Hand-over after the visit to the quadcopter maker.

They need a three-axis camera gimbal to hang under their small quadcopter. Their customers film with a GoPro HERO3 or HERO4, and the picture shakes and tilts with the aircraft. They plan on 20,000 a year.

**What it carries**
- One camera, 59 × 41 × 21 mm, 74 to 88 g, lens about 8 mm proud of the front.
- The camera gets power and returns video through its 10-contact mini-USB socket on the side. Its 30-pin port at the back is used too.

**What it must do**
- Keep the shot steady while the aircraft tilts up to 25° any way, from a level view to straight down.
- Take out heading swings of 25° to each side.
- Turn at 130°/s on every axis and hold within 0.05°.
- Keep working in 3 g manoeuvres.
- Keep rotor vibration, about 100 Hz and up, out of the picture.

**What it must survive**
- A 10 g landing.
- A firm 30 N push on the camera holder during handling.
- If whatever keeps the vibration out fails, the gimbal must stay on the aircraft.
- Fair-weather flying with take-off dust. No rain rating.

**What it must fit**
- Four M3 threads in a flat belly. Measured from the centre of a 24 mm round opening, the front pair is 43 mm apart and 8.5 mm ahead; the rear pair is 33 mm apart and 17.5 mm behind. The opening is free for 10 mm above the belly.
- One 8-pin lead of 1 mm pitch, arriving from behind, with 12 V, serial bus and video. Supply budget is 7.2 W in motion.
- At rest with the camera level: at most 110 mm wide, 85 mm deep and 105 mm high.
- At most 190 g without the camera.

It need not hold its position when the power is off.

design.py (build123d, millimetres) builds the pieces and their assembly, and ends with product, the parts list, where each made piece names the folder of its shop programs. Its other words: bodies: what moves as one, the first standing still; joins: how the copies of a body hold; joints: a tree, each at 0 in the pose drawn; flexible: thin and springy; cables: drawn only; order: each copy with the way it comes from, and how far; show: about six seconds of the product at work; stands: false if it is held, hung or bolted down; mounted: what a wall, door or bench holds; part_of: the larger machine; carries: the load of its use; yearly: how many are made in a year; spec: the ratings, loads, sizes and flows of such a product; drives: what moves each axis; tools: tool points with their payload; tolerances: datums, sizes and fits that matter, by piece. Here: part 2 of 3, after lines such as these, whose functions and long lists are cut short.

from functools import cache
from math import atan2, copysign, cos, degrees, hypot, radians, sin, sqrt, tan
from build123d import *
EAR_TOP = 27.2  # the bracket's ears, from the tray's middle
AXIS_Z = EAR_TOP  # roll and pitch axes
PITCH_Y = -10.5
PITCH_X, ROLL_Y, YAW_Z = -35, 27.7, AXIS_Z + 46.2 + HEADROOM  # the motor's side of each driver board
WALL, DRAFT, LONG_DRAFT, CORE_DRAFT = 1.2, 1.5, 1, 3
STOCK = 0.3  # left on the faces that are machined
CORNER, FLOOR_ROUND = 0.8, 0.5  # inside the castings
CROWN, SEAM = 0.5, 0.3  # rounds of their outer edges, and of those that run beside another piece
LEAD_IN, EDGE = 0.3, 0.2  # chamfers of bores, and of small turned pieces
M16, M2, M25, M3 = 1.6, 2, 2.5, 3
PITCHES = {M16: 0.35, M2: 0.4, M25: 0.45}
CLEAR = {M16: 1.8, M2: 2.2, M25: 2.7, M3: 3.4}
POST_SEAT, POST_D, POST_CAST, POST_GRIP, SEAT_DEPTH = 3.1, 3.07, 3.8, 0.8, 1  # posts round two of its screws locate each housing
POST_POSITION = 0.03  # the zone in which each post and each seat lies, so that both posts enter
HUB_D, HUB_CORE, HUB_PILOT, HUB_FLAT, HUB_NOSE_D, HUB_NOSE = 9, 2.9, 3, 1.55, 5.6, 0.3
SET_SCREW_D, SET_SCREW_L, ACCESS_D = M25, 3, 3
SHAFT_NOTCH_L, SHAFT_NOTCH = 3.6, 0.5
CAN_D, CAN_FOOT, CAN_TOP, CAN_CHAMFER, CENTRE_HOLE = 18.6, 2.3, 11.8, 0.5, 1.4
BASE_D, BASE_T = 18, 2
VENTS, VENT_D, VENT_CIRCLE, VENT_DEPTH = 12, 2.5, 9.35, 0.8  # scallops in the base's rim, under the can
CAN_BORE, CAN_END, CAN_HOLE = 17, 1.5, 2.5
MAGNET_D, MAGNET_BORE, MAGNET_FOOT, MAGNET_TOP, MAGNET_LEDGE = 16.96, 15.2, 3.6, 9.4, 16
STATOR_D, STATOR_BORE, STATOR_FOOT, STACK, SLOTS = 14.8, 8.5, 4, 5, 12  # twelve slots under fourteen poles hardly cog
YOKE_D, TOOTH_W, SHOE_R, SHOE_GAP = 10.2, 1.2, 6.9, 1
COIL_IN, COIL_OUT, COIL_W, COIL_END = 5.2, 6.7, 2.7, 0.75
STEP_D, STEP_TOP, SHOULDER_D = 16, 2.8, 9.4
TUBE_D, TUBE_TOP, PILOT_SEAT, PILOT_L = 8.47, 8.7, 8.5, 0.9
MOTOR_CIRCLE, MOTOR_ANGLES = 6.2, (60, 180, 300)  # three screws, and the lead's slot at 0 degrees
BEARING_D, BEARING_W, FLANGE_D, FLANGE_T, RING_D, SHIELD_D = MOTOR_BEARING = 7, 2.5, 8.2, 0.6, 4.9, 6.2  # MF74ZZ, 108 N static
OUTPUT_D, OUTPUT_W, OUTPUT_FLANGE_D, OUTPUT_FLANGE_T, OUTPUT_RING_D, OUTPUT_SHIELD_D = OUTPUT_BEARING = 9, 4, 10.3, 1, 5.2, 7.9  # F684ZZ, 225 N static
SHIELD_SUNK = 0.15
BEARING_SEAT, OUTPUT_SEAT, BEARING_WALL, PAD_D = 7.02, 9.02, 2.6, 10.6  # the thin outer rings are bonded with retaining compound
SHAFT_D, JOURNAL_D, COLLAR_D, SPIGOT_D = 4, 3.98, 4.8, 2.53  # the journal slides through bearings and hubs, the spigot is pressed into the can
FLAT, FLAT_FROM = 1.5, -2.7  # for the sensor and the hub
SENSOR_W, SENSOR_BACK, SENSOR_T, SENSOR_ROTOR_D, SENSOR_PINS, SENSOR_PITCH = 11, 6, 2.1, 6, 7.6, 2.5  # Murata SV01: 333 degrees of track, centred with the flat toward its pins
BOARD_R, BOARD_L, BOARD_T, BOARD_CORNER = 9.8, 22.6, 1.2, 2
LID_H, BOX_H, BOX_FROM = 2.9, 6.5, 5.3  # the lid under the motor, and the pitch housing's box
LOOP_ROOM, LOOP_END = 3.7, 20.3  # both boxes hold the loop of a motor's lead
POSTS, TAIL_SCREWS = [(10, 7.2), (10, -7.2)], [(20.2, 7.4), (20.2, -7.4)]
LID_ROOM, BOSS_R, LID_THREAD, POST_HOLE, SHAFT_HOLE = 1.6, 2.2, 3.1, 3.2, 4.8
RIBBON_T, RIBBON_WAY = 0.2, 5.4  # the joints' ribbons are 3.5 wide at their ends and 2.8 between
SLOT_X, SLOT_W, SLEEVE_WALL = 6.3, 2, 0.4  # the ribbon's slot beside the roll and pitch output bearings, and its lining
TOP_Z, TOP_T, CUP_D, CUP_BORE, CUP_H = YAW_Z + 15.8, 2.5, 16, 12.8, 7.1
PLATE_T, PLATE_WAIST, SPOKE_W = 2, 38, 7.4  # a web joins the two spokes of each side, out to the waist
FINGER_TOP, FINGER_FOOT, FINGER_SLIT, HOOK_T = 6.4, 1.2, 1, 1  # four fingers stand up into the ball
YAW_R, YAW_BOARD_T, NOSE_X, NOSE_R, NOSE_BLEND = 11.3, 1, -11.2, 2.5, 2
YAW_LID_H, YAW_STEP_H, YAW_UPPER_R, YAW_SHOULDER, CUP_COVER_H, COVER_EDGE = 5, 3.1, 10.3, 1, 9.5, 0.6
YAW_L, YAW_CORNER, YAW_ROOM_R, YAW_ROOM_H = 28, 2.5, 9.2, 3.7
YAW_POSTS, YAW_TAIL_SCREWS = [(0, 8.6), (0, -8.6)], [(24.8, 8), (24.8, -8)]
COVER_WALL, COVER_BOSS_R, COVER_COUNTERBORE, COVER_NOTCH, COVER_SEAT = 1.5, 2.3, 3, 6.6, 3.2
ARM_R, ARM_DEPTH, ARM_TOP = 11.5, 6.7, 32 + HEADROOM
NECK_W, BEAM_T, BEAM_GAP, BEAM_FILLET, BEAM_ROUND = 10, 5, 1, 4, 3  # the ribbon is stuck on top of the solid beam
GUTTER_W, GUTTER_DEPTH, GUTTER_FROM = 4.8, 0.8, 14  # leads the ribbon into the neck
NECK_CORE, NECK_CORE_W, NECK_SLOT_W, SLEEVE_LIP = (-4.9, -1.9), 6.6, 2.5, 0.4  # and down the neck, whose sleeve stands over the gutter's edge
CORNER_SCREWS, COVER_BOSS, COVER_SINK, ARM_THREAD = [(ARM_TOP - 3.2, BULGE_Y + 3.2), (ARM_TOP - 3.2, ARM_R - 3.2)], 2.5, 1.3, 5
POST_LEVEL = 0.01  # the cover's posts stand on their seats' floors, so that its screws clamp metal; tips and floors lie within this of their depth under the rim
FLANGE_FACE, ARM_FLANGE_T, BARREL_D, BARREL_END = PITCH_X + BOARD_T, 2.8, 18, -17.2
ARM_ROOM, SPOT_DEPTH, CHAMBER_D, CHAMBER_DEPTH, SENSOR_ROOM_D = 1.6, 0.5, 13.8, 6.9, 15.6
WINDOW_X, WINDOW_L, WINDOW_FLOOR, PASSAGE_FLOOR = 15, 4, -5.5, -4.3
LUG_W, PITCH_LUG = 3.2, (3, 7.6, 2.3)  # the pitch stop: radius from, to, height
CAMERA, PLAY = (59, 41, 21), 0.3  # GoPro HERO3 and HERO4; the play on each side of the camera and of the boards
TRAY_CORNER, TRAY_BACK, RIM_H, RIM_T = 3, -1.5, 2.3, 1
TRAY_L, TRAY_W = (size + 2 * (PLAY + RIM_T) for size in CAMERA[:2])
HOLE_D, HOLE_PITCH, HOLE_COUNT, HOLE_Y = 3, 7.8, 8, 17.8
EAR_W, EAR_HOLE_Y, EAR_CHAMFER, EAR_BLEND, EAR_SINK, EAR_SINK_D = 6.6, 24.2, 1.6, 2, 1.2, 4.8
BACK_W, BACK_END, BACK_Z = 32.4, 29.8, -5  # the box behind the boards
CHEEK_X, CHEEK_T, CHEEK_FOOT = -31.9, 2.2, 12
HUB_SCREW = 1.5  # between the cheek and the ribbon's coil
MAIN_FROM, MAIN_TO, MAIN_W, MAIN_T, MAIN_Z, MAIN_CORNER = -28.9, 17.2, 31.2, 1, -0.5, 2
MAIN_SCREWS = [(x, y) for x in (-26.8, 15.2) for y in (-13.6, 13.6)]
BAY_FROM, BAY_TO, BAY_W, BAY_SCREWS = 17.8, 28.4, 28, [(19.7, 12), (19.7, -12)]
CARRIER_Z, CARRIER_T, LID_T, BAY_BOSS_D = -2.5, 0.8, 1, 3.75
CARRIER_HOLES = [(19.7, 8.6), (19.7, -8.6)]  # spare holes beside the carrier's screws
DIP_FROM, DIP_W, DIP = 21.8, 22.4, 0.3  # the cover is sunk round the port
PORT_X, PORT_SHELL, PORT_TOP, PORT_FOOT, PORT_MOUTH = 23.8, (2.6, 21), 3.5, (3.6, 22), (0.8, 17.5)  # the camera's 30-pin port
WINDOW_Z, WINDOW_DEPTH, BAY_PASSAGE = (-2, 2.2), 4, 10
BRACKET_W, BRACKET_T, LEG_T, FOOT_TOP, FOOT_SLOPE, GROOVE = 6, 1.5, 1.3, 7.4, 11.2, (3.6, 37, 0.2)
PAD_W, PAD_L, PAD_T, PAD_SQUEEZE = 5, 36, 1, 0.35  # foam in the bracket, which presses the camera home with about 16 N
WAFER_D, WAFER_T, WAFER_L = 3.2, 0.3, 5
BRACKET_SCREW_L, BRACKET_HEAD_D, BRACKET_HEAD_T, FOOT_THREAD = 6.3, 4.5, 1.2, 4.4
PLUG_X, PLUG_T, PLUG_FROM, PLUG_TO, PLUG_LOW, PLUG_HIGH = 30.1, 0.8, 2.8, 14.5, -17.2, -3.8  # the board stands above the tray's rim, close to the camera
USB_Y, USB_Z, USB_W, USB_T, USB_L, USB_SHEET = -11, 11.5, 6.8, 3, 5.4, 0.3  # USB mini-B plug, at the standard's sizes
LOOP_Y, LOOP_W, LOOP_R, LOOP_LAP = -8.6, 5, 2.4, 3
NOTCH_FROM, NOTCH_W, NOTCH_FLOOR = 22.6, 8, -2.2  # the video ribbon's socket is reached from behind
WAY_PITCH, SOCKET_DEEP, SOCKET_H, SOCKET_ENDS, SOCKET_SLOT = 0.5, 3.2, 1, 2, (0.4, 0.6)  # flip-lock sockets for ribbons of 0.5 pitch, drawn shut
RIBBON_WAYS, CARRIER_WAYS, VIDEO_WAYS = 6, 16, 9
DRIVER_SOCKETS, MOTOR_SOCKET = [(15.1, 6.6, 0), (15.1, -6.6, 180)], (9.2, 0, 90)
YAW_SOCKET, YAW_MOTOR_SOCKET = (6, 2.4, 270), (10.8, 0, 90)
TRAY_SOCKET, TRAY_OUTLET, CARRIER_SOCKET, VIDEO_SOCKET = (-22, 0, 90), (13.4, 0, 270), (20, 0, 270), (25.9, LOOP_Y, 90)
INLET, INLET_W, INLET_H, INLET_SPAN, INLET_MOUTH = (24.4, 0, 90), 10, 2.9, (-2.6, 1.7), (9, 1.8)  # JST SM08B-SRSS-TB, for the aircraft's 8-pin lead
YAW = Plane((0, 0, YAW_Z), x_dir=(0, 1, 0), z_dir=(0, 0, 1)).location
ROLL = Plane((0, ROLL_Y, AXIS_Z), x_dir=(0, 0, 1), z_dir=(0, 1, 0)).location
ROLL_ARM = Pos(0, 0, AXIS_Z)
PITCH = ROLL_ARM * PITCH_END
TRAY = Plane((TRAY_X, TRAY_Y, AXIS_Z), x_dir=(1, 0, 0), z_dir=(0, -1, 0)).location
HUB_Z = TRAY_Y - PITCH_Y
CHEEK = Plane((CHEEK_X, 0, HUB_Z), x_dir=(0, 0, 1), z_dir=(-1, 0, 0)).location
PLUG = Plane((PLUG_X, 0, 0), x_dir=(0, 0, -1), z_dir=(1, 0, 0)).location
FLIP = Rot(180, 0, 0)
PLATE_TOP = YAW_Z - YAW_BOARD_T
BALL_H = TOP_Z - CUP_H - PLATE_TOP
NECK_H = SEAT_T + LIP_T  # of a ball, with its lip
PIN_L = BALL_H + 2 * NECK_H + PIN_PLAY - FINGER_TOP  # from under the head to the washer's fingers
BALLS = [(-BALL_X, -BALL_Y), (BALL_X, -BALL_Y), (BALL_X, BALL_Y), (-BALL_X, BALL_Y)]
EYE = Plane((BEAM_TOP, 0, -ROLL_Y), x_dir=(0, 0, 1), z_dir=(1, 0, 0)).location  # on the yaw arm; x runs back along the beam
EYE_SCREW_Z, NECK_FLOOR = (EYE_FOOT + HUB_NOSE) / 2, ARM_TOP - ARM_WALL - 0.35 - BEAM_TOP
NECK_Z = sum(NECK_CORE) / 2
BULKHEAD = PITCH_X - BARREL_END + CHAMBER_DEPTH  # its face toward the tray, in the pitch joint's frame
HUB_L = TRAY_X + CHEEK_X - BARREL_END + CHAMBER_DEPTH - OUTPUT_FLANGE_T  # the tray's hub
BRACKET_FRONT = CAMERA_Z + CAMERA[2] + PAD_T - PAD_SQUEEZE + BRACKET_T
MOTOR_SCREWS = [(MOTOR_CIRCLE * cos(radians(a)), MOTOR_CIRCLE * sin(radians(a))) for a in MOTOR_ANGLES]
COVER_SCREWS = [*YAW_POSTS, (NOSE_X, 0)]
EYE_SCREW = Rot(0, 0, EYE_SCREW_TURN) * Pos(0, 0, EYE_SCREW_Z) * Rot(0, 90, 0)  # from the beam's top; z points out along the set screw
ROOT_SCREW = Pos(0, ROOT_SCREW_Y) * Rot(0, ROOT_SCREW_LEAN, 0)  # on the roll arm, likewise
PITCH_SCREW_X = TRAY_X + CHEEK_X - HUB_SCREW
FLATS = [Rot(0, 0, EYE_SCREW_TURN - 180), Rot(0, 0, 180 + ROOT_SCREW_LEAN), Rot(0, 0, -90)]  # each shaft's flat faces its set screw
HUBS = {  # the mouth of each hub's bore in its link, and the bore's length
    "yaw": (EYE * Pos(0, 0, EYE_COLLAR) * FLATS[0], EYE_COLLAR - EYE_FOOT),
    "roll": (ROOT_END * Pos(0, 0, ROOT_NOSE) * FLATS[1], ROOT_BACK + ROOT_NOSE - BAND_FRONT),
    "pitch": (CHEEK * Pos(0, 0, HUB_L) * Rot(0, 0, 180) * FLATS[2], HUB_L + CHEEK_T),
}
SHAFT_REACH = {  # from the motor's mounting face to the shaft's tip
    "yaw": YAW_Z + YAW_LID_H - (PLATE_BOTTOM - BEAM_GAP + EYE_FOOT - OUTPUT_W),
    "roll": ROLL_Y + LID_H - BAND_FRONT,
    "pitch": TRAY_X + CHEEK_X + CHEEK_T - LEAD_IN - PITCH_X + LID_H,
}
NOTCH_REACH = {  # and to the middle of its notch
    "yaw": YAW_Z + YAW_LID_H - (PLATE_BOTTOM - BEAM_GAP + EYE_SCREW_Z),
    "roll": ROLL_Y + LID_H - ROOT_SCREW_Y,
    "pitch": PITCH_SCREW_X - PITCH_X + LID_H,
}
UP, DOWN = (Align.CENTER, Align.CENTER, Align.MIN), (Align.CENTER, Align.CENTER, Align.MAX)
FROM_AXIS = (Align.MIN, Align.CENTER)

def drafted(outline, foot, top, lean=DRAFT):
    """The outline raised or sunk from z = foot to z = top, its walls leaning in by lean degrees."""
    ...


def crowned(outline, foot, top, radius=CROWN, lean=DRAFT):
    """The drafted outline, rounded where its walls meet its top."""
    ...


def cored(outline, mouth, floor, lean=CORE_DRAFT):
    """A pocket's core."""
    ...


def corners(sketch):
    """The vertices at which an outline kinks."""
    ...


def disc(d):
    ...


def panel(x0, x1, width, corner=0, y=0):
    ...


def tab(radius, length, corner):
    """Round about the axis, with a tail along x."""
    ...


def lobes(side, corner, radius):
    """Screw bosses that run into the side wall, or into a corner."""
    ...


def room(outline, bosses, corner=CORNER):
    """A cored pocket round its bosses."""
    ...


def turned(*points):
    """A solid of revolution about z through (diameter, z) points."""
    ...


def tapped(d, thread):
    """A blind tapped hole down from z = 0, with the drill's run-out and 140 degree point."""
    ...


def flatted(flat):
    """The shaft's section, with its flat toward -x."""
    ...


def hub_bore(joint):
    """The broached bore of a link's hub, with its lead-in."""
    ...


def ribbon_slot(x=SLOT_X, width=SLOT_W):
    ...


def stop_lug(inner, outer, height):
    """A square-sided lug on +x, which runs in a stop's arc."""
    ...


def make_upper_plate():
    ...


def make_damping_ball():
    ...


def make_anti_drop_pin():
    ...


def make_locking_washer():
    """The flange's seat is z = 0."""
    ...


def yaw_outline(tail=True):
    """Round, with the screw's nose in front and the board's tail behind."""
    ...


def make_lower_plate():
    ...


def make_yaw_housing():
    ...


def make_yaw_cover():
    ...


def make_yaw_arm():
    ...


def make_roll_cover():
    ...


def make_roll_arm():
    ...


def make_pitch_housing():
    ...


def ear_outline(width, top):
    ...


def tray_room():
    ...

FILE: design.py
@cache
def cast_tray():
    floor = BACK_Z + WALL
    with BuildSketch() as outline:
        RectangleRounded(TRAY_L, TRAY_W, TRAY_CORNER)
        add(ear_outline(EAR_W, EAR_TOP))
        fillet([v for v in corners(outline) if abs(abs(v.Y) - TRAY_W / 2) < 0.01], EAR_BLEND)
    with BuildSketch() as cheek_outline:
        Circle(BARREL_D / 2)
        with Locations((TRAY_BACK - HUB_Z + 0.05, 0)):
            Rectangle(0.1, 2 * CHEEK_FOOT)
        foot, r = Vector(TRAY_BACK - HUB_Z, CHEEK_FOOT), BARREL_D / 2
        touch = foot.normalized().rotate(Axis.Z, -degrees(atan2(sqrt(foot.length**2 - r**2), r))) * r
        Polygon(touch, foot, (foot.X, -foot.Y), (touch.X, -touch.Y), align=None)
    with BuildPart() as cheek:
        add(CHEEK * drafted(cheek_outline.sketch, 0, -2 * CHEEK_T, 0))
        add(drafted(panel(CHEEK_X - 5, CHEEK_X + CHEEK_T, 60), TRAY_BACK, HUB_Z + BARREL_D, LONG_DRAFT), mode=Mode.INTERSECT)
    with BuildSketch() as pockets:
        add(tray_room())
        add(Pos(BAY_TO, 0) * room(panel(BAY_FROM + 0.4 - BAY_TO, -0.1, BAY_W - 1.6), lobes([], [(x - BAY_TO, y) for x, y in BAY_SCREWS], BOSS_R)))
        add(panel(MAIN_TO - 2, BAY_FROM + 2, BAY_PASSAGE))
        fillet(corners(pockets), CORNER)
    with BuildPart() as part:
        add(crowned(outline.sketch, TRAY_BACK, RIM_H, SEAM))
        add(crowned(panel(-TRAY_L / 2 + 0.1, BACK_END, BACK_W, 2), TRAY_BACK, BACK_Z))
        add(drafted(panel(RIM_T - TRAY_L / 2, TRAY_L / 2 - RIM_T, TRAY_W - 2 * RIM_T, TRAY_CORNER - RIM_T), RIM_H, 0, 2), mode=Mode.SUBTRACT)
        add(cheek.part)
        add(drafted(panel(MAIN_FROM - PLAY, BAY_FROM, MAIN_W + 2 * PLAY, MAIN_CORNER), 0, MAIN_Z, CORE_DRAFT), mode=Mode.SUBTRACT)
        add(drafted(panel(BAY_FROM - PLAY - 0.1, BAY_TO + PLAY + 0.1, BAY_W + 2 * PLAY + 0.2, 1), 0, CARRIER_Z, 2), mode=Mode.SUBTRACT)
        add(cored(pockets.sketch, 0, floor), mode=Mode.SUBTRACT)
        with GridLocations(HOLE_PITCH, 2 * HOLE_Y, HOLE_COUNT, 2):
            Cylinder(HOLE_D / 2, -TRAY_BACK, align=DOWN, mode=Mode.SUBTRACT)
        add(CHEEK * drafted(disc(HUB_D), 0, HUB_L - HUB_NOSE, LONG_DRAFT))
        add(CHEEK * drafted(disc(HUB_NOSE_D), HUB_L - HUB_NOSE, HUB_L + STOCK))
        add(CHEEK * stop_lug(*PITCH_LUG))
        add(CHEEK * cored(disc(HUB_CORE), HUB_L + STOCK, 0), mode=Mode.SUBTRACT)
    return part.part


def cheek_window():
    """Lets the ribbon from the hub under the board."""
    return panel(WINDOW_Z[0] - HUB_Z, WINDOW_Z[1] - HUB_Z, RIBBON_WAY, 1.6)


def loop_notch():
    return panel(NOTCH_FROM, BACK_END + 3, NOTCH_W, 2.1, y=LOOP_Y)


def make_tray():
    with BuildPart() as part:
        add(cast_tray())
        with Locations(HUBS["pitch"][0]):
            Cylinder(HUB_D / 2, 1, align=UP, mode=Mode.SUBTRACT)
        add(hub_bore("pitch"), mode=Mode.SUBTRACT)
        add(CHEEK * drafted(cheek_window(), 1, -WINDOW_DEPTH, 0), mode=Mode.SUBTRACT)
        with Locations(Pos(CHEEK_X - HUB_SCREW, 0, HUB_Z) * Rot(90, 0, 0)):
            Cylinder(SET_SCREW_D / 2, HUB_D, align=UP, mode=Mode.SUBTRACT)
        add(drafted(loop_notch(), BACK_Z, NOTCH_FLOOR, 0), mode=Mode.SUBTRACT)
        with Locations(*MAIN_SCREWS, *BAY_SCREWS):
            Cylinder(M16 / 2, -BACK_Z, align=DOWN, mode=Mode.SUBTRACT)
        with Locations(*[Pos(0, y, TRAY_BACK) * FLIP for y in (-EAR_HOLE_Y, EAR_HOLE_Y)]):
            CounterBoreHole(CLEAR[M25] / 2, EAR_SINK_D / 2, EAR_SINK)
    return part.part


def bracket_plan():
    """The bracket seen from the front, drafted from its feet."""
    return drafted(ear_outline(BRACKET_W + 2 * (BRACKET_FRONT - RIM_H) * tan(radians(LONG_DRAFT)), EAR_TOP), RIM_H, BRACKET_FRONT + 1, LONG_DRAFT)


@cache
def cast_bracket():
    inside, lean = CAMERA[1] / 2 + PLAY, tan(radians(LONG_DRAFT))
    outside, depth = inside + LEG_T, BRACKET_FRONT - RIM_H
    with BuildPart() as part:
        with BuildSketch(Plane.YZ) as profile:
            half = [(inside, BRACKET_FRONT - BRACKET_T), (inside + (depth - BRACKET_T) * lean, RIM_H), (EAR_TOP + 1, RIM_H), (EAR_TOP + 1, FOOT_TOP - 0.8),
                    (outside + (BRACKET_FRONT - FOOT_SLOPE) * lean, FOOT_SLOPE), (outside, BRACKET_FRONT)]
            Polygon(*half, *[(-y, z) for y, z in reversed(half)], align=None)
            fillet(profile.vertices().group_by(Axis.Y)[-1], 1.4)
            fillet([v for v in profile.vertices() if abs(v.Y - BRACKET_FRONT + BRACKET_T) < 0.01 and abs(v.X) < inside + 0.1], CORNER)
        extrude(amount=BRACKET_W, both=True)
        add(bracket_plan(), mode=Mode.INTERSECT)
        add(drafted(panel(-GROOVE[0] / 2, GROOVE[0] / 2, GROOVE[1], 1), BRACKET_FRONT, BRACKET_FRONT - GROOVE[2], 10), mode=Mode.SUBTRACT)
    return part.part


def make_bracket():
    with BuildPart() as part:
        add(cast_bracket())
        with Locations(*[Pos(0, y, RIM_H) * FLIP for y in (-EAR_HOLE_Y, EAR_HOLE_Y)]):
            add(tapped(M25, FOOT_THREAD), mode=Mode.SUBTRACT)
    return part.part


def bay_outline():
    return panel(BAY_FROM, BAY_TO, BAY_W, 1)


def make_connector_cover():
    top, carrier = MAIN_Z + MAIN_T, CARRIER_Z + CARRIER_T
    with BuildPart() as part:
        add(drafted(bay_outline(), top - LID_T, top))
        with Locations(*BAY_SCREWS):
            add(drafted(disc(BAY_BOSS_D), top - LID_T, carrier))
            Hole(CLEAR[M16] / 2)
        add(drafted(panel(BAY_TO - PLAY - LID_T, BAY_TO - PLAY, BAY_W - 3.6), top - LID_T, carrier))
        add(drafted(panel(DIP_FROM, BAY_TO - PLAY - LID_T / 2, DIP_W), top - LID_T, top - LID_T - DIP))
        add(drafted(panel(DIP_FROM, BAY_TO + 1, DIP_W, CROWN), top, top - DIP, 10), mode=Mode.SUBTRACT)
        with BuildSketch(Plane.XY.offset(top)):
            with Locations((PORT_X, 0)):
                RectangleRounded(PORT_SHELL[0] + 0.4, PORT_SHELL[1] + 0.4, 0.6)
        extrude(amount=-LID_T - DIP, mode=Mode.SUBTRACT)
    return part.part


# Motor


def make_motor_base():
    bore = BEARING_SEAT
    with BuildPart() as part:
        add(turned((bore + 2 * EDGE, -PILOT_L), (TUBE_D - 2 * EDGE, -PILOT_L), (TUBE_D, EDGE - PILOT_L), (TUBE_D, 0), (BASE_D, 0), (BASE_D, BASE_T), (STEP_D, BASE_T),
                   (STEP_D, STEP_TOP), (SHOULDER_D, STEP_TOP), (SHOULDER_D, STATOR_FOOT), (TUBE_D, STATOR_FOOT), (TUBE_D, TUBE_TOP - EDGE), (TUBE_D - 2 * EDGE, TUBE_TOP),
                   (bore + 2 * EDGE, TUBE_TOP), (bore, TUBE_TOP - EDGE), (bore, EDGE - PILOT_L)))
        with Locations(*MOTOR_SCREWS):
            Cylinder(M16 / 2, STEP_TOP, align=UP, mode=Mode.SUBTRACT)
        extrude(ribbon_slot(MOTOR_CIRCLE), amount=STEP_TOP, mode=Mode.SUBTRACT)
        with Locations((0, 0, BASE_T)):
            with PolarLocations(VENT_CIRCLE, VENTS):
                Cylinder(VENT_D / 2, VENT_DEPTH, align=DOWN, mode=Mode.SUBTRACT)
    return part.part


def make_rotor_can():
    ceiling = CAN_TOP - CAN_END
    return turned((CAN_BORE + 2 * EDGE, CAN_FOOT), (CAN_D, CAN_FOOT), (CAN_D, CAN_TOP - CAN_CHAMFER), (CAN_D - 2 * CAN_CHAMFER, CAN_TOP), (CAN_HOLE, CAN_TOP), (CAN_HOLE, ceiling),
                  (MAGNET_LEDGE, ceiling), (MAGNET_LEDGE, MAGNET_TOP), (CAN_BORE, MAGNET_TOP), (CAN_BORE, CAN_FOOT + EDGE))


def shaft(joint):
    tip, collar, ceiling = -SHAFT_REACH[joint], TUBE_TOP + FLANGE_T, CAN_TOP - CAN_END
    with BuildPart() as part:
        add(turned((0, tip), (JOURNAL_D - 2 * LEAD_IN, tip), (JOURNAL_D, tip + LEAD_IN), (JOURNAL_D, collar), (COLLAR_D, collar), (COLLAR_D, ceiling), (SPIGOT_D, ceiling),
                   (SPIGOT_D, CAN_TOP - EDGE), (SPIGOT_D - 2 * EDGE, CAN_TOP), (CENTRE_HOLE, CAN_TOP), (0, CAN_TOP - CENTRE_HOLE / 2)))
        with BuildSketch(Plane.XZ):
            with Locations((-FLAT, FLAT_FROM)):
                RectangleRounded(SHAFT_D, -tip, SHAFT_NOTCH, align=(Align.MAX, Align.MAX))
            with Locations((SHAFT_NOTCH - FLAT, -NOTCH_REACH[joint])):
                RectangleRounded(SHAFT_D, SHAFT_NOTCH_L, SHAFT_NOTCH, align=(Align.MAX, Align.CENTER))
        extrude(amount=SHAFT_D, both=True, mode=Mode.SUBTRACT)
    return part.part


def make_yaw_shaft():
    return shaft("yaw")


def make_roll_shaft():
    return shaft("roll")


def make_pitch_shaft():
    return shaft("pitch")


# Boards


def board(outline, thickness, holes):
    with BuildPart() as part:
        extrude(outline, amount=thickness, dir=(0, 0, 1))
        for x, y, d in holes:
            with Locations((x, y)):
                Hole(d / 2)
    return part.part


DRIVER_HOLES = [(0, 0, SHAFT_HOLE), *[(x, y, POST_HOLE) for x, y in POSTS], *[(x, y, CLEAR[M16]) for x, y in TAIL_SCREWS]]
YAW_HOLES = [(0, 0, SHAFT_HOLE), (NOSE_X, 0, CLEAR[M16]), *[(x, y, POST_HOLE) for x, y in YAW_POSTS], *[(x, y, CLEAR[M2]) for x, y in YAW_TAIL_SCREWS]]


def make_driver_board():
    return board(tab(BOARD_R, BOARD_L, BOARD_CORNER), BOARD_T, DRIVER_HOLES)


def make_yaw_board():
    return board(yaw_outline(), YAW_BOARD_T, YAW_HOLES)


def make_tray_board():
    return board(panel(MAIN_FROM, MAIN_TO, MAIN_W, MAIN_CORNER), MAIN_T, [(x, y, CLEAR[M16]) for x, y in MAIN_SCREWS])


def make_carrier_board():
    return board(bay_outline(), CARRIER_T, [(x, y, CLEAR[M16]) for x, y in BAY_SCREWS + CARRIER_HOLES])


def make_plug_board():
    return board(panel(-PLUG_TO, -PLUG_FROM, PLUG_HIGH - PLUG_LOW, 0.5, y=(PLUG_HIGH + PLUG_LOW) / 2), PLUG_T, [])


# Bought parts


def make_stator_core():
    with BuildPart() as part:
        with BuildSketch(Plane.XY.offset(STATOR_FOOT)):
            Circle(STATOR_D / 2)
            Circle(SHOE_R, mode=Mode.SUBTRACT)
            with PolarLocations(SHOE_R, SLOTS):
                Rectangle(3, SHOE_GAP, mode=Mode.SUBTRACT)
            with PolarLocations(0, SLOTS, start_angle=180 / SLOTS):
                Rectangle(SHOE_R + 0.1, TOOTH_W, align=FROM_AXIS)
            Circle(YOKE_D / 2)
            Circle(STATOR_BORE / 2, mode=Mode.SUBTRACT)
        extrude(amount=STACK)
    return part.part


def make_stator_winding():
    with BuildPart() as coil:
        with BuildSketch(Plane.YZ.offset(COIL_IN)):
            with Locations((0, STATOR_FOOT + STACK / 2)):
                RectangleRounded(COIL_W, STACK + 2 * COIL_END, COIL_END)
                Rectangle(TOOTH_W, STACK, mode=Mode.SUBTRACT)
        extrude(amount=COIL_OUT - COIL_IN)
    links = STATOR_FOOT - COIL_END + 0.2
    with BuildPart() as part:
        with PolarLocations(0, SLOTS, start_angle=180 / SLOTS):
            add(coil.part)
        add(turned((2 * COIL_IN + 0.6, links), (2 * COIL_IN + 1.4, links), (2 * COIL_IN + 1.4, links + 0.4), (2 * COIL_IN + 0.6, links + 0.4)))
    return part.part


def ring(bore, d, foot, top):
    return turned((bore, foot), (d, foot), (d, top), (bore, top))


def make_magnet_ring():
    return ring(MAGNET_BORE, MAGNET_D, MAGNET_FOOT, MAGNET_TOP)


def make_bearing_outer(d, width, flange_d, flange_t, ring_d, shield_d):
    """The flange's seat is z = 0."""
    foot, gap = flange_t - width, ring_d + 0.1
    return turned((shield_d, foot), (d, foot), (d, 0), (flange_d, 0), (flange_d, flange_t), (shield_d, flange_t), (shield_d, flange_t - SHIELD_SUNK),
                  (gap, flange_t - SHIELD_SUNK), (gap, foot + SHIELD_SUNK), (shield_d, foot + SHIELD_SUNK))


def make_bearing_inner(d, width, flange_d, flange_t, ring_d, shield_d):
    return ring(SHAFT_D, ring_d, flange_t - width, flange_t)


def make_sensor_case():
    with BuildPart() as part:
        with BuildSketch() as outline:
            add(tab(SENSOR_W / 2, SENSOR_BACK, 0))
            chamfer(outline.vertices().group_by(Axis.X)[-1], 1.8)
            Circle(SENSOR_ROTOR_D / 2 + 0.05, mode=Mode.SUBTRACT)
        extrude(amount=SENSOR_T)
        with Locations(*[(SENSOR_BACK, k * SENSOR_PITCH) for k in (-1, 0, 1)]):
            Box(2 * (SENSOR_PINS - SENSOR_BACK) - 0.4, 0.9, 0.2, align=UP)
    return part.part


def make_sensor_rotor():
    with BuildPart() as part:
        with BuildSketch(Plane.XY.offset(0.2)):
            Circle(SENSOR_ROTOR_D / 2)
            add(flatted(FLAT), mode=Mode.SUBTRACT)
        extrude(amount=SENSOR_T - 0.4)
    return part.part


def make_camera_connector():
    height = PORT_TOP - CARRIER_Z - CARRIER_T
    with BuildPart() as part:
        Box(*PORT_FOOT, 0.8, align=UP)
        extrude(panel(-PORT_SHELL[0] / 2, PORT_SHELL[0] / 2, PORT_SHELL[1], 0.5), amount=height)
        with Locations((0, 0, height)):
            Box(*PORT_MOUTH, 3, align=DOWN, mode=Mode.SUBTRACT)
    return part.part


def make_ribbon_socket(ways):
    with BuildPart() as part:
        Box(ways * WAY_PITCH + SOCKET_ENDS, SOCKET_DEEP, SOCKET_H, align=UP)
        with Locations((0, -SOCKET_DEEP / 2, SOCKET_SLOT[0])):
            Box((ways + 1) * WAY_PITCH, SOCKET_DEEP, SOCKET_SLOT[1] - SOCKET_SLOT[0], align=UP, mode=Mode.SUBTRACT)
    return part.part


def make_aircraft_socket():
    front, back = INLET_SPAN
    with BuildPart() as part:
        with Locations((0, (front + back) / 2)):
            Box(INLET_W, back - front, INLET_H, align=UP)
        with Locations((0, front, INLET_H / 2)):
            Box(INLET_MOUTH[0], 6, INLET_MOUTH[1], mode=Mode.SUBTRACT)
        with Locations((0, front + 2, INLET_H / 2)):
            with GridLocations(1, 1, 8, 1):
                Box(0.2, 2.2, 0.6)
    return part.part


def make_usb_plug():
    with BuildSketch() as shell:
        half = [(-USB_T / 2, USB_W / 2), (0, USB_W / 2), (0.6, USB_W / 2 - 0.5), (USB_T / 2, USB_W / 2 - 0.5)]
        Polygon(*half, *[(x, -y) for x, y in reversed(half)], align=None)
    with BuildPart() as part:
        extrude(shell.sketch, amount=USB_L, dir=(0, 0, -1))
        with Locations((0, 0, -USB_L)):
            Box(USB_T - 4 * USB_SHEET, USB_W - 6 * USB_SHEET, USB_L - 1.5, align=UP, mode=Mode.SUBTRACT)
    return part.part


def make_video_ribbon():
    """From its socket under the carrier, out of the tray's end and round to the plug board."""
    lower, outer = CARRIER_Z - SOCKET_SLOT[0] - RIBBON_T / 2, PLUG_X + PLUG_T + RIBBON_T / 2
    with BuildPart() as part:
        with BuildSketch(Plane.XZ.offset(-LOOP_Y)):
            with BuildLine() as way:
                FilletPolyline((VIDEO_SOCKET[0], lower), (outer + LOOP_R - 0.3, lower), (outer + LOOP_R - 0.3, lower + 3.2), (outer, PLUG_FROM - 0.8), (outer, PLUG_FROM + LOOP_LAP), radius=1.4)
                offset(amount=RIBBON_T / 2, side=Side.BOTH)
            make_face()
        extrude(amount=LOOP_W / 2, both=True)
    return part.part


def make_sleeve(length, width=SLOT_W):
    """Silicone tube, flattened in a ribbon's slot, down from z = 0."""
    with BuildPart() as part:
        with BuildSketch():
            add(ribbon_slot(0, width))
            offset(ribbon_slot(0, width), amount=-SLEEVE_WALL, mode=Mode.SUBTRACT)
        extrude(amount=-length)
    return part.part


def make_bracket_pad():
    with BuildPart() as part:
        Box(PAD_W, PAD_L, PAD_T, align=DOWN)
    return part.part


def screw(d, length, head):
    """A shank under z = 0 and a head through (diameter, z) points."""
    return turned((0, -length), (0.76 * d, -length), (d, 0.12 * d - length), (d, 0), *head)


def crossed(blank, top, size):
    """With a cross recess."""
    with BuildPart() as part:
        add(blank)
        with Locations((0, 0, top)):
            for angle in (0, 90):
                Box(size, size / 5, size / 4, rotation=(0, 0, angle), align=DOWN, mode=Mode.SUBTRACT)
    return part.part


def socketed(blank, top, across, depth):
    """With a hexagon socket."""
    with BuildPart() as part:
        add(blank)
        with BuildSketch(Plane.XY.offset(top)):
            RegularPolygon(across / 2, 6, major_radius=False)
        extrude(amount=-depth, mode=Mode.SUBTRACT)
    return part.part


def make_pan_screw(length):  # ISO 7045 M1.6
    return crossed(screw(M16, length, [(3.2, 0), (3.2, 0.6), (2, 1.3), (0, 1.3)]), 1.3, 1.7)


def make_wafer_screw():
    return crossed(screw(M16, WAFER_L, [(WAFER_D, 0), (WAFER_D, WAFER_T - 0.2), (WAFER_D - 0.4, WAFER_T), (0, WAFER_T)]), WAFER_T, 1.7)


def make_cover_screw():  # ISO 4762 M1.6 x 12
    return socketed(screw(M16, 12, [(3, 0), (3, 1.44), (2.8, 1.6), (0, 1.6)]), 1.6, 1.5, 0.9)


def make_plate_screw():  # ISO 10642 M2 x 6
    return socketed(turned((0, -6), (1.6, -6), (M2, -5.8), (M2, -1.24), (4.48, 0), (0, 0)), 0, 1.3, 0.8)


def make_set_screw():  # ISO 4026 M2.5 x 3
    return socketed(screw(SET_SCREW_D, SET_SCREW_L, [(0, 0)]), 0, 1.3, 1.2)


def make_bracket_screw():
    head = [(BRACKET_HEAD_D, 0), (BRACKET_HEAD_D, BRACKET_HEAD_T - 0.3), (BRACKET_HEAD_D - 0.6, BRACKET_HEAD_T), (0, BRACKET_HEAD_T)]
    return socketed(screw(M25, BRACKET_SCREW_L, head), BRACKET_HEAD_T, 1.5, 1)


# Assembly

MOTORS = [YAW * Pos(0, 0, YAW_LID_H), ROLL * Pos(0, 0, LID_H), PITCH * Pos(0, 0, LID_H)]
SENSORS = [YAW, ROLL * Pos(0, 0, -BOARD_T) * FLIP, PITCH * Pos(0, 0, -BOARD_T) * FLIP]
SENSOR_ROTORS = [YAW * FLATS[0], ROLL * Pos(0, 0, -BOARD_T - SENSOR_T) * FLATS[1], PITCH * Pos(0, 0, -BOARD_T - SENSOR_T) * FLATS[2]]
LOWER = YAW * Pos(0, 0, -YAW_BOARD_T)
COVER = LOWER * Pos(0, 0, -PLATE_T)
OUTPUT_BEARINGS = [COVER * Pos(0, 0, BEARING_WALL - CUP_COVER_H), ROLL * Pos(0, 0, -ARM_DEPTH) * FLIP, PITCH * Pos(0, 0, BULKHEAD) * FLIP]
SET_SCREWS = [place * Pos(0, 0, FLAT - SHAFT_NOTCH + SET_SCREW_L) for place in (ROLL * EYE * EYE_SCREW, ROLL_ARM * ROOT_SCREW, Pos(PITCH_SCREW_X, PITCH_Y, AXIS_Z) * FLIP)]


def mounted(frame, socket, under=False):
    """A socket on the board's face at z = 0 of frame."""
    x, y, turn = socket
    return frame * Pos(x, y) * Rot(0, 0, turn) * Rot(0, 180 * under, 0)


RIBBON_SOCKETS = [mounted(LOWER, YAW_SOCKET, True), *[mounted(joint * Pos(0, 0, -BOARD_T), socket, True) for joint in (ROLL, PITCH) for socket in DRIVER_SOCKETS],
                  mounted(TRAY * Pos(0, 0, MAIN_Z), TRAY_SOCKET, True)]
CARRIER_SOCKETS = [mounted(TRAY * Pos(0, 0, MAIN_Z), TRAY_OUTLET, True), mounted(TRAY * Pos(0, 0, CARRIER_Z + CARRIER_T), CARRIER_SOCKET)]
MOTOR_SOCKETS = [mounted(YAW, YAW_MOTOR_SOCKET), mounted(ROLL, MOTOR_SOCKET), mounted(PITCH, MOTOR_SOCKET)]
PINS = [Pos(x, y, PLATE_TOP - NECK_H + FINGER_TOP + PIN_L) for x, y in BALLS[::2]]

if __name__ == "__main__":
    ball, pin, washer = make_damping_ball(), make_anti_drop_pin(), make_locking_washer()
    base, can, core, winding, magnet = make_motor_base(), make_rotor_can(), make_stator_core(), make_stator_winding(), make_magnet_ring()
    outer, inner = make_bearing_outer(*MOTOR_BEARING), make_bearing_inner(*MOTOR_BEARING)
    output_outer, output_inner = make_bearing_outer(*OUTPUT_BEARING), make_bearing_inner(*OUTPUT_BEARING)
    sensor, wiper, driver = make_sensor_case(), make_sensor_rotor(), make_driver_board()
    motor_screw, lid_screw, wafer, set_screw = make_pan_screw(4), make_pan_screw(6), make_wafer_screw(), make_set_screw()
    cover_screw, plate_screw, bracket_screw = make_cover_screw(), make_plate_screw(), make_bracket_screw()
    ribbon_socket, carrier_socket = make_ribbon_socket(RIBBON_WAYS), make_ribbon_socket(CARRIER_WAYS)
    lead_sleeve, ribbon_sleeve = make_sleeve(STEP_TOP + LID_H - LID_ROOM), make_sleeve(BEARING_WALL)
    assembly = Compound(children=[
        Pos(0, 0, TOP_Z) * make_upper_plate(),  # Upper plate-1
        *[Pos(x, y, PLATE_TOP + BALL_H / 2) * ball for x, y in BALLS],  # Damping ball
        *[place * pin for place in PINS],  # Anti-drop pin
        *[place * Pos(0, 0, -PIN_L - FINGER_TOP) * washer for place in PINS],  # Locking washer
        LOWER * make_lower_plate(),  # Lower plate-1
        YAW * make_yaw_housing(),  # Yaw housing-1
        LOWER * make_yaw_board(),  # Yaw board-1
        COVER * make_yaw_cover(),  # Yaw cover-1
        ROLL * make_yaw_arm(),  # Yaw arm-1
        ROLL * make_roll_cover(),  # Roll cover-1
        ROLL_ARM * make_roll_arm(),  # Roll arm-1
        PITCH * make_pitch_housing(),  # Pitch housing-1
        *[joint * Pos(0, 0, -BOARD_T) * driver for joint in (ROLL, PITCH)],  # Driver board
        *[motor * base for motor in MOTORS],  # Motor base
        *[motor * core for motor in MOTORS],  # Stator core
        *[motor * winding for motor in MOTORS],  # Stator winding
        *[motor * can for motor in MOTORS],  # Rotor can
        *[motor * magnet for motor in MOTORS],  # Magnet ring

        MOTORS[0] * FLATS[0] * make_yaw_shaft(),  # Yaw shaft-1
        MOTORS[1] * FLATS[1] * make_roll_shaft(),  # Roll shaft-1
        MOTORS[2] * FLATS[2] * make_pitch_shaft(),  # Pitch shaft-1
        *[motor * Pos(0, 0, TUBE_TOP) * outer for motor in MOTORS],  # Bearing outer ring
        *[motor * Pos(0, 0, TUBE_TOP) * inner for motor in MOTORS],  # Bearing inner ring
        *[place * output_outer for place in OUTPUT_BEARINGS],  # Output bearing outer ring
        *[place * output_inner for place in OUTPUT_BEARINGS],  # Output bearing inner ring
        *[place * sensor for place in SENSORS],  # Angle sensor
        *[place * wiper for place in SENSOR_ROTORS],  # Angle sensor rotor
        *[motor * Pos(x, y, LID_ROOM - LID_H) * FLIP * motor_screw for motor in MOTORS for x, y in MOTOR_SCREWS],  # Motor screw
        *[ROLL * Pos(x, y, -BOARD_T) * FLIP * motor_screw for x, y in TAIL_SCREWS],  # Driver screw
        *[ROLL * Pos(x, y, LID_H - COVER_SINK) * lid_screw for x, y in POSTS + CORNER_SCREWS],  # Housing screw
        *[PITCH * Pos(x, y, SPOT_DEPTH - BOARD_T - ARM_FLANGE_T) * FLIP * lid_screw for x, y in POSTS + TAIL_SCREWS],  # Housing screw
        *[COVER * Pos(x, y, COVER_COUNTERBORE - CUP_COVER_H) * FLIP * cover_screw for x, y in COVER_SCREWS],  # Cover screw
        *[COVER * Pos(x, y, 0.06) * FLIP * plate_screw for x, y in YAW_TAIL_SCREWS],  # Plate screw
        *[place * set_screw for place in SET_SCREWS],  # Set screw
        *[motor * Pos(MOTOR_CIRCLE, 0, STEP_TOP) * lead_sleeve for motor in MOTORS],  # Lead sleeve
        *[place * Pos(SLOT_X, 0) * ribbon_sleeve for place in OUTPUT_BEARINGS[1:]],  # Ribbon sleeve
        ROLL * EYE * Pos(ROLL_Y + NECK_Z, 0, SLEEVE_LIP - GUTTER_DEPTH) * make_sleeve(SLEEVE_LIP - GUTTER_DEPTH - NECK_FLOOR, NECK_SLOT_W),  # Neck sleeve-1
        TRAY * make_tray(),  # Tray-1
        TRAY * Pos(0, 0, MAIN_Z) * make_tray_board(),  # Tray board-1
        TRAY * Pos(0, 0, CARRIER_Z) * make_carrier_board(),  # Carrier board-1
        TRAY * Pos(PORT_X, 0, CARRIER_Z + CARRIER_T) * make_camera_connector(),  # Camera connector-1
        TRAY * make_connector_cover(),  # Connector cover-1
        *[TRAY * Pos(x, y, MAIN_Z + MAIN_T) * wafer for x, y in MAIN_SCREWS],  # Board screw
        *[TRAY * Pos(x, y, MAIN_Z + MAIN_T) * wafer for x, y in BAY_SCREWS],  # Connector screw
        TRAY * make_bracket(),  # Bracket-1
        TRAY * Pos(0, 0, BRACKET_FRONT - BRACKET_T) * make_bracket_pad(),  # Bracket pad-1
        *[TRAY * Pos(0, y, TRAY_BACK + EAR_SINK) * FLIP * bracket_screw for y in (-EAR_HOLE_Y, EAR_HOLE_Y)],  # Bracket screw
        TRAY * make_video_ribbon(),  # Video ribbon-1
        TRAY * PLUG * make_plug_board(),  # Plug board-1
        TRAY * PLUG * Pos(-USB_Z, USB_Y) * make_usb_plug(),  # USB plug-1
        *[place * ribbon_socket for place in RIBBON_SOCKETS],  # Ribbon socket
        *[place * ribbon_socket for place in MOTOR_SOCKETS],  # Motor socket
        *[place * carrier_socket for place in CARRIER_SOCKETS],  # Carrier socket
        mounted(TRAY * Pos(0, 0, CARRIER_Z), VIDEO_SOCKET, True) * make_ribbon_socket(VIDEO_WAYS),  # Video socket-1
        mounted(YAW, INLET) * make_aircraft_socket(),  # Aircraft socket-1
    ])

YEARLY = 20000
BLACK = "#1c1c1e paint"


def made(name, material, finish):
    return {name: {"folder": name.lower().replace(" ", "_").replace("-", "_"), "material": material, "finish": finish}}


def copies(name, *numbers):
    return [f"{name}-{n}" for n in numbers]


def male(d, length):
    return [{"male": True, "d": d, "pitch": PITCHES[d], "from": [0, 0, 0], "to": [0, 0, -length]}]


def point(frame, x, y, z):
    return [round(v, 2) for v in (frame * Pos(x, y, z)).position]


def located(places, z, d, frame=Location(), level=None):
    """The tolerance of a piece's two posts, or of their seats; level is the z at which they bear on each other."""
    faces = [{"at": point(frame, x + (CLEAR[M16] + POST_D) / 4, y, level), "place": POST_LEVEL} for x, y in places if level is not None]
    return {"features": [{"at": point(frame, x, y, z), "d": d, "position": POST_POSITION} for x, y in places] + faces}


JOINTS = ("Yaw", "Roll", "Pitch")
SOCKETS_OF = {"Yaw board-1": [1], "Driver board-1": [2, 3], "Driver board-2": [4, 5], "Tray board-1": [6]}


def stator(k):
    """What stands still with the housing of joint k."""
    names = ("Motor base", "Stator core", "Stator winding", "Angle sensor", "Motor socket", "Lead sleeve", "Bearing outer ring", "Output bearing outer ring")
    return [f"{name}-{k}" for name in names] + copies("Motor screw", 3 * k - 2, 3 * k - 1, 3 * k)


def rotor(k):
    """What turns with the shaft of joint k."""
    names = ("Rotor can", "Magnet ring", "Angle sensor rotor", "Set screw", "Bearing inner ring", "Output bearing inner ring")
    return [f"{JOINTS[k - 1]} shaft-1"] + [f"{name}-{k}" for name in names]


def joint_joins(k, holder, pcb):
    """The motor's bearing is bonded to base and shaft; the shaft slides in the output bearing, so that the drive comes out whole."""
    shaft_copy, base = f"{JOINTS[k - 1]} shaft-1", f"Motor base-{k}"
    return [[f"Stator core-{k}", base, "glue"], [f"Magnet ring-{k}", f"Rotor can-{k}", "glue"], [shaft_copy, f"Rotor can-{k}", "press"],
            [f"Bearing outer ring-{k}", base, "glue"], [f"Bearing inner ring-{k}", shaft_copy, "glue"], [f"Output bearing outer ring-{k}", holder, "glue"],
            [f"Lead sleeve-{k}", base, "press"], [f"Angle sensor-{k}", pcb, "solder"], [f"Motor socket-{k}", pcb, "solder"]]


def put(names, way=None, travel=20):
    step = {"put": [names] if isinstance(names, str) else names}
    return step | {"from": [round(v, 3) for v in way], "travel": travel} if way is not None else step


def bearing(k, name="Bearing"):
    return [f"{name} outer ring-{k}", f"{name} inner ring-{k}"]


def drive_unit(k, lid, pcb):
    """A motor is built up and screwed to its lid. Its lead is plugged with the board 20 off the lid, and folds into its loop as the board slides home."""
    out = Plane(MOTORS[k - 1]).z_dir
    return [
        {"group": f"rotor {k}", "steps": [put(f"Rotor can-{k}"), put(f"Magnet ring-{k}", -out), put(f"{JOINTS[k - 1]} shaft-1", -out)]},
        {"group": f"motor {k}", "steps": [put(f"Motor base-{k}"), put([f"Stator core-{k}", f"Stator winding-{k}"], out), put(bearing(k), out), put(f"@rotor {k}", out, 40)]},
        {"group": f"board {k}", "steps": [put(pcb), put([f"Angle sensor-{k}", f"Angle sensor rotor-{k}"], Plane(SENSORS[k - 1]).z_dir),
                                          put([f"Motor socket-{k}"] + ["Aircraft socket-1"] * (k == 1), out), put(copies("Ribbon socket", *SOCKETS_OF[pcb]), -out)]},
        {"group": f"drive {k}", "steps": [put(lid), put(f"@motor {k}", out, 40), put(copies("Motor screw", 3 * k - 2, 3 * k - 1, 3 * k), -out),
                                          put(f"Lead sleeve-{k}", -out), put(f"@board {k}", -out, 30)] + [put(copies("Driver screw", 1, 2), -out)] * (k == 2)},
    ]


def on(body, frame, *stations):
    """Points of a cable, each (place, direction) in that frame."""
    return [[body, point(frame, *place), [round(v, 3) for v in ((frame * Pos(*way)).position - frame.position).normalized()]] for place, way in stations]


def plugged(body, socket, leaving):
    return on(body, socket, ((0, 0.8 - SOCKET_DEEP / 2, sum(SOCKET_SLOT) / 2), (0, -1 if leaving else 1, 0)))


def wound(radius, z, *angles, sense=1):
    """Stations round a joint's axis."""
    return [((radius * cos(radians(a)), radius * sin(radians(a)), z), (-sense * sin(radians(a)), sense * cos(radians(a)), 0)) for a in angles]


def folded(start, end, z0, z1, y=0):
    """Stations of a run along x from start to end at z0, which turns back at z1."""
    way, bend = copysign(1, end - start), abs(z1 - z0) / 2
    return [((start, y, z0), (way, 0, 0)), ((end - way * bend, y, z0), (way, 0, 0)), ((end, y, (z0 + z1) / 2), (0, 0, z1 - z0)), ((end - way * bend, y, z1), (-way, 0, 0))]


def in_channel(angle, across, sense):
    """A station on the middle arc of the roll arm's channel, moved outward by across; the ribbon runs along the arc (sense 1 or -1) or inward (0)."""
    radial = Vector(1, 0).rotate(Axis.Z, angle)
    place = Vector(*CHANNEL_CENTRE, CHANNEL_FOLD_Z) + radial * (CHANNEL_R + across)
    return tuple(place), tuple(radial.rotate(Axis.Z, 90) * sense if sense else -radial)


def ribbon(*runs):
    return {"d": RIBBON_T, "finish": "black plastic", "through": [station for run in runs for station in run]}


X, Y, Z, NEG_X, NEG_Y, NEG_Z = (1, 0, 0), (0, 1, 0), (0, 0, 1), (-1, 0, 0), (0, -1, 0), (0, 0, -1)
BODIES = ("base", "yaw link", "roll link")
SOCKET_X, COIL_Z, BEAM_SIDE = DRIVER_SOCKETS[0][0], -YAW_BOARD_T - PLATE_T - BEAM_GAP - 1.6, HUB_D / 2 + 0.25
LANE, FOLD_END, FOLD_LAYERS = 2.2, ARM_TOP - 6, (-5.2, -3.8, -2.4)  # the two service folds lie side by side in the yaw arm's pocket
CHANNEL_CENTRE, CHANNEL_R, CHANNEL_FOLD_Z = (-14.7, 1.5), 15.9, -2  # and one in the roll arm's channel
CHANNEL_FOLD = [(112, 0.9, 1), (131, 0.8, 1), (150, 1.2, 1), (152.5, 0.5, 0), (150, -0.2, -1), (131, 0, -1), (112, 0.5, -1), (109.5, -0.2, 0), (112, -0.9, 1), (131, -0.9, 1), (150, -0.9, 1)]
PAST_BEARING = SLOT_X - 0.2

# Down through the plate, half round the yaw arm's eye, over the beam's edge and along its top, down the neck and into a fold 28 long
YAW_RIBBON = ribbon(
    plugged("base", RIBBON_SOCKETS[0], True), on("base", YAW, ((0, 3.9, -1.8), NEG_X), ((-4.7, 3, -3), (-0.6, -0.6, -0.6)), *wound(7.6, COIL_Z, 190)),
    on("yaw link", YAW, *wound(BEAM_SIDE, COIL_Z, 255), ((4, -BEAM_SIDE - 0.05, COIL_Z), X)),
    on("yaw link", ROLL * EYE, ((6.6, -BEAM_SIDE - 0.15, -0.3), (1, 0, 1)), ((8, -3.8, 0.35), (1, 1, 0)), ((12.5, 0, RIBBON_T), X), ((18, 0, RIBBON_T - GUTTER_DEPTH), X),
       ((ROLL_Y + NECK_Z - 1.2, 0, SLEEVE_LIP + 0.3 - GUTTER_DEPTH), X), ((ROLL_Y + NECK_Z, 0, -GUTTER_DEPTH - 0.5), NEG_Z)),
    on("yaw link", ROLL, ((ARM_TOP - 2, 0, NECK_Z), NEG_X), *folded(FOLD_END - 1, SOCKET_X + 1, *FOLD_LAYERS[:2], LANE), *folded(SOCKET_X + 4, FOLD_END, *FOLD_LAYERS[1:], LANE),
       ((SOCKET_X + 2, LANE, FOLD_LAYERS[2]), NEG_X), ((SOCKET_X, LANE + 1.6, -2), (0, 1, 0.3))),
    plugged("yaw link", RIBBON_SOCKETS[1], False))
# Out of a fold 27 long, past the bearing, round the roll arm's hub, through a fold 25 long in the arm's channel, and through its window
ROLL_RIBBON = ribbon(
    plugged("yaw link", RIBBON_SOCKETS[2], True),
    on("yaw link", ROLL, ((SOCKET_X, -LANE - 1.6, -2), (0, 1, -0.3)), *folded(SOCKET_X + 2, FOLD_END, FOLD_LAYERS[2], FOLD_LAYERS[0], -LANE), ((SOCKET_X, -LANE, FOLD_LAYERS[0]), NEG_X),
       ((POSTS[0][0], 0, -3.7), NEG_X), ((PAST_BEARING + 0.9, 0, -3.7), NEG_X), ((PAST_BEARING, 0, -4.6), NEG_Z), ((PAST_BEARING, 0, -7.9), NEG_Z), *wound(5.7, -10.1, 30, 90)),
    on("roll link", ROLL, *wound(5.7, -10.1, 180, 240), ((0, -7.5, -10.1), NEG_Y)),
    on("roll link", ROLL_ARM, ((-12, 17.6, -0.5), NEG_X), ((-17, 17.6, -1.5), (-1, -0.15, -0.2)), *[in_channel(*station) for station in CHANNEL_FOLD]),
    on("roll link", PITCH, ((WINDOW_X, 0, -4.4), Z), ((SOCKET_X, 2.2, -2.2), Y)), plugged("roll link", RIBBON_SOCKETS[3], False))
# Through a loose turn 35 long behind the sensor, past the bearing, three times round the tray's hub, through its cheek, and into a fold that lets the tray board be lifted
PITCH_COIL_Z = BULKHEAD - OUTPUT_FLANGE_T - 1.6
PITCH_RIBBON = ribbon(
    plugged("roll link", RIBBON_SOCKETS[4], True),
    on("roll link", PITCH, ((SOCKET_X, -3, -2.1), (0, 1, -0.3)), ((SOCKET_X - 3, 0, -2.3), NEG_X), ((8.2, 0, -2.3), (-1, 0, -0.3)), *wound(6.6, -5, 30, 90, 180), *wound(6.2, -6.2, 270, 330),
       ((PAST_BEARING, 0, BULKHEAD + BEARING_WALL), NEG_Z), ((PAST_BEARING, 0, BULKHEAD - 0.6), NEG_Z), *wound(5.9, PITCH_COIL_Z, 30, 90, 180), *wound(5.6, PITCH_COIL_Z, 270, 360),
       *wound(5.3, PITCH_COIL_Z, 450, 540), *wound(5.1, PITCH_COIL_Z, 630, 720)),
    on("camera link", PITCH, *wound(4.9, PITCH_COIL_Z, 810, 900), *wound(4.7, PITCH_COIL_Z, 990, 1040), ((6.3, 0, -16.5), NEG_Z)),
    on("camera link", TRAY, ((CHEEK_X + 0.6, 0, 1.2), (1, 0, -0.8)), ((CHEEK_X + 3.3, 0, -1.3), (1, 0, -0.4)), *folded(-24, -10.85, -3.3, -1)),
    plugged("camera link", RIBBON_SOCKETS[5], False))
# Through a fold under the tray board, into which its free end slides back while the carrier goes in
CARRIER_RIBBON = ribbon(
    plugged("camera link", CARRIER_SOCKETS[0], True), on("camera link", TRAY, *folded(TRAY_OUTLET[0] - 3, 5.5, -1, -3.3), ((MAIN_TO - 4, 0, -3.3), X), ((MAIN_TO, 0, -1.25), X)),
    plugged("camera link", CARRIER_SOCKETS[1], False))


def motor_lead(body, motor, joint, socket, ceiling, mouth):
    """From the winding through its slot, then in a loop 25 long over the board and back into its socket."""
    return ribbon(on(body, motor, ((MOTOR_CIRCLE - 0.3, 0, STATOR_FOOT - COIL_END + 0.2), (0.4, 0, -1)), ((MOTOR_CIRCLE, 0, BASE_T), NEG_Z)),
                  on(body, joint, ((MOTOR_CIRCLE, 0, ceiling + 0.4), NEG_Z), ((MOTOR_CIRCLE + 0.7, 0, ceiling - 0.3), X), ((mouth, 0, ceiling - 0.3), X),
                     *folded(mouth + 3.5, LOOP_END, LOOP_ROOM - 0.4, 1.3), ((mouth + 2.5, 0, 1.2), (-1, 0, -0.15))),
                  plugged(body, socket, False))


MOTOR_LEADS = [motor_lead(body, motor, joint, socket, ceiling, place[0] + SOCKET_DEEP / 2) for body, motor, joint, socket, ceiling, place in
               zip(BODIES, MOTORS, (YAW, ROLL, PITCH), MOTOR_SOCKETS, (YAW_ROOM_H, LID_ROOM, LID_ROOM), (YAW_MOTOR_SOCKET, MOTOR_SOCKET, MOTOR_SOCKET))]

CAST = "aluminium A380"
STATOR = f"wound stator 1505, {SLOTS} slots, three-phase 12 V, 12 ohm"
BEARING = "ball bearing MF74ZZ 4 x 7 x 2.5, flanged"
LARGE_BEARING = "ball bearing F684ZZ 4 x 9 x 4, flanged"
SENSOR = "rotary position sensor SV01 10k, hollow shaft"
SOCKET = {"material": "LCP", "finish": "#d8d2bc plastic"}
SLEEVE = {"material": "silicone", "finish": "black rubber"}
# The motors give about 0.023 N m an ampere: 0.011 at 2 W for as long as they run, 0.02 at 0.87 A. The controller holds the light pitch axis lower.
TORQUES, SPEED = [(0.011, 0.02), (0.011, 0.02), (0.01, 0.012)], 130  # rated and peak in N m; degrees a second
HAND = 30  # newtons, a firm push on the tray; a landing at 10 g asks 12

product = {
    "name": "Three-axis camera gimbal",
    "yearly": YEARLY,
    "pieces": {
        **{k: v for name in ("Upper plate", "Lower plate", "Yaw housing", "Yaw cover", "Yaw arm", "Roll arm", "Tray", "Bracket") for k, v in made(name, CAST, BLACK).items()},
        # The two lids opposite the camera are its counterweights: in zinc they bring a camera of 74 to 88 g within 1 mm of the roll and yaw axes
        **made("Roll cover", "zinc", BLACK),
        **made("Pitch housing", "zinc", BLACK),
        **made("Damping ball", "silicone", "#dcdee0 plastic"),
        **made("Anti-drop pin", "PA6", "white plastic"),
        **made("Locking washer", "PA6", "white plastic"),
        **made("Connector cover", "PC-ABS", "black plastic"),
        **made("Motor base", "aluminium 6061-T6", "#1c1c1e anodised"),
        **made("Rotor can", "free-cutting steel 11SMnPb30", "chrome"),
        **{k: v for joint in JOINTS for k, v in made(f"{joint} shaft", "stainless steel 420", "stainless steel").items()},
        **made("Yaw board", "FR4", "#2f6b3a plastic"),
        **made("Driver board", "FR4", "#c2ac3c plastic"),
        **made("Tray board", "FR4", "#26282a plastic"),
        **made("Carrier board", "FR4", "white plastic"),
        **made("Plug board", "FR4", "#26282a plastic"),
        "Stator core": {"bought": STATOR, "material": "electrical steel M270-35A", "finish": "steel", "grams": 2.5},
        "Stator winding": {"bought": STATOR, "material": "copper", "finish": "copper", "grams": 1.6},
        "Magnet ring": {"bought": "rotor magnet ring NdFeB N38SH 17 x 15.2 x 5.8, 14 poles", "material": "NdFeB", "finish": "nickel", "grams": 1.9},
        "Bearing outer ring": {"bought": BEARING, "material": "bearing steel 100Cr6", "finish": "steel", "grams": 0.28},
        "Bearing inner ring": {"bought": BEARING, "material": "bearing steel 100Cr6", "finish": "steel", "grams": 0.12},
        "Output bearing outer ring": {"bought": LARGE_BEARING, "material": "bearing steel 100Cr6", "finish": "steel", "grams": 0.85},
        "Output bearing inner ring": {"bought": LARGE_BEARING, "material": "bearing steel 100Cr6", "finish": "steel", "grams": 0.25},
        "Angle sensor": {"bought": SENSOR, "material": "PPS-GF40", "finish": "black plastic", "grams": 0.3},
        "Angle sensor rotor": {"bought": SENSOR, "material": "PPS-GF40", "finish": "grey plastic", "grams": 0.05},
        # The connector screws pass through plastic and go in dry, locked by their patch. Every other screw goes in with threadlocker, which no join lists
        "Motor screw": {"bought": "ISO7045 M1.6x4"},
        "Driver screw": {"bought": "ISO7045 M1.6x4"},
        "Housing screw": {"bought": "ISO7045 M1.6x6", "finish": "blackened steel"},
        "Cover screw": {"bought": "ISO4762 M1.6x12", "finish": "blackened steel"},
        "Plate screw": {"bought": "ISO10642 M2x6", "finish": "blackened steel"},
        "Set screw": {"bought": "ISO4026 M2.5x3", "finish": "blackened steel"},
        "Board screw": {"bought": "wafer head screw M1.6 x 5, cross recess", "material": "stainless steel 304", "finish": "stainless steel", "grams": 0.1, "threads": male(M16, WAFER_L)},
        "Connector screw": {"bought": "wafer head screw M1.6 x 5, cross recess, black, with a nylon locking patch", "material": "steel", "finish": "blackened steel", "grams": 0.1, "threads": male(M16, WAFER_L)},
        "Bracket screw": {"bought": "low head socket screw M2.5 x 6.3", "material": "steel", "finish": "blackened steel", "grams": 0.36, "threads": male(M25, BRACKET_SCREW_L)},
        "Camera connector": {"bought": "30-pin camera port plug, upright, surface mount", "material": "LCP and tinned brass", "finish": "tin", "grams": 0.7},
        "Ribbon socket": {"bought": "flip-lock ribbon socket, 6 ways, 0.5 mm pitch, 0.5 A a way", **SOCKET, "grams": 0.03},
        "Motor socket": {"bought": "flip-lock ribbon socket, 6 ways, 0.5 mm pitch, 1 A on two ways a phase", **SOCKET, "grams": 0.03},
        "Carrier socket": {"bought": "flip-lock ribbon socket, 16 ways, 0.5 mm pitch, 0.5 A a way", **SOCKET, "grams": 0.06},
        "Video socket": {"bought": "flip-lock ribbon socket, 9 ways, 0.5 mm pitch, 0.5 A a way", **SOCKET, "grams": 0.04},
        "Aircraft socket": {"bought": "JST SM08B-SRSS-TB keyed socket, 8 ways, 1 A a way", "material": "PA6", "finish": "#e8e4d8 plastic", "grams": 0.15},
        "USB plug": {"bought": "USB mini-B plug, 10 contacts in two rows, upright, surface mount", "material": "nickel-plated brass", "finish": "tin", "grams": 0.4},
        "Video ribbon": {"bought": "flat flexible cable, 9 ways, 0.5 mm pitch", "material": "polyimide and copper", "finish": "black plastic", "grams": 0.05, "flexible": True},
        # The sleeves line the slots, so that no ribbon rubs on a cut edge
        "Lead sleeve": {"bought": "silicone sleeving 3.2 x 4, cut to 4.1", **SLEEVE, "grams": 0.02},
        "Ribbon sleeve": {"bought": "silicone sleeving 3.2 x 4, cut to 2.6", **SLEEVE, "grams": 0.01},
        "Neck sleeve": {"bought": "silicone sleeving 3.2 x 4, cut to 11.4", **SLEEVE, "grams": 0.06},
        "Bracket pad": {"bought": "self-adhesive polyurethane foam tape 5 x 1, cut to 36", "material": "foam", "finish": "black rubber", "grams": 0.05},
    },
    "bodies": {
        # What hangs under the upper plate floats on the four balls, and counts as one body with it
        "base": ["Upper plate-1", "Lower plate-1", "Yaw housing-1", "Yaw board-1", "Yaw cover-1", "Aircraft socket-1", "Ribbon socket-1", *stator(1)],
        "yaw link": ["Yaw arm-1", "Roll cover-1", "Driver board-1", "Neck sleeve-1", "Ribbon sleeve-1", *copies("Ribbon socket", 2, 3), *copies("Housing screw", 1, 2, 3, 4),
                     *copies("Driver screw", 1, 2), *rotor(1), *stator(2)],
        "roll link": ["Roll arm-1", "Pitch housing-1", "Driver board-2", "Ribbon sleeve-2", *copies("Ribbon socket", 4, 5), *copies("Housing screw", 5, 6, 7, 8), *rotor(2), *stator(3)],
        "camera link": ["Tray-1", "Tray board-1", "Carrier board-1", "Camera connector-1", "Connector cover-1", "Bracket-1", "Bracket pad-1", "Video ribbon-1", "Plug board-1", "USB plug-1",
                        "Ribbon socket-6", *copies("Carrier socket", 1, 2), "Video socket-1", *copies("Board screw", 1, 2, 3, 4), *copies("Connector screw", 1, 2), *copies("Bracket screw", 1, 2), *rotor(3)],
    },
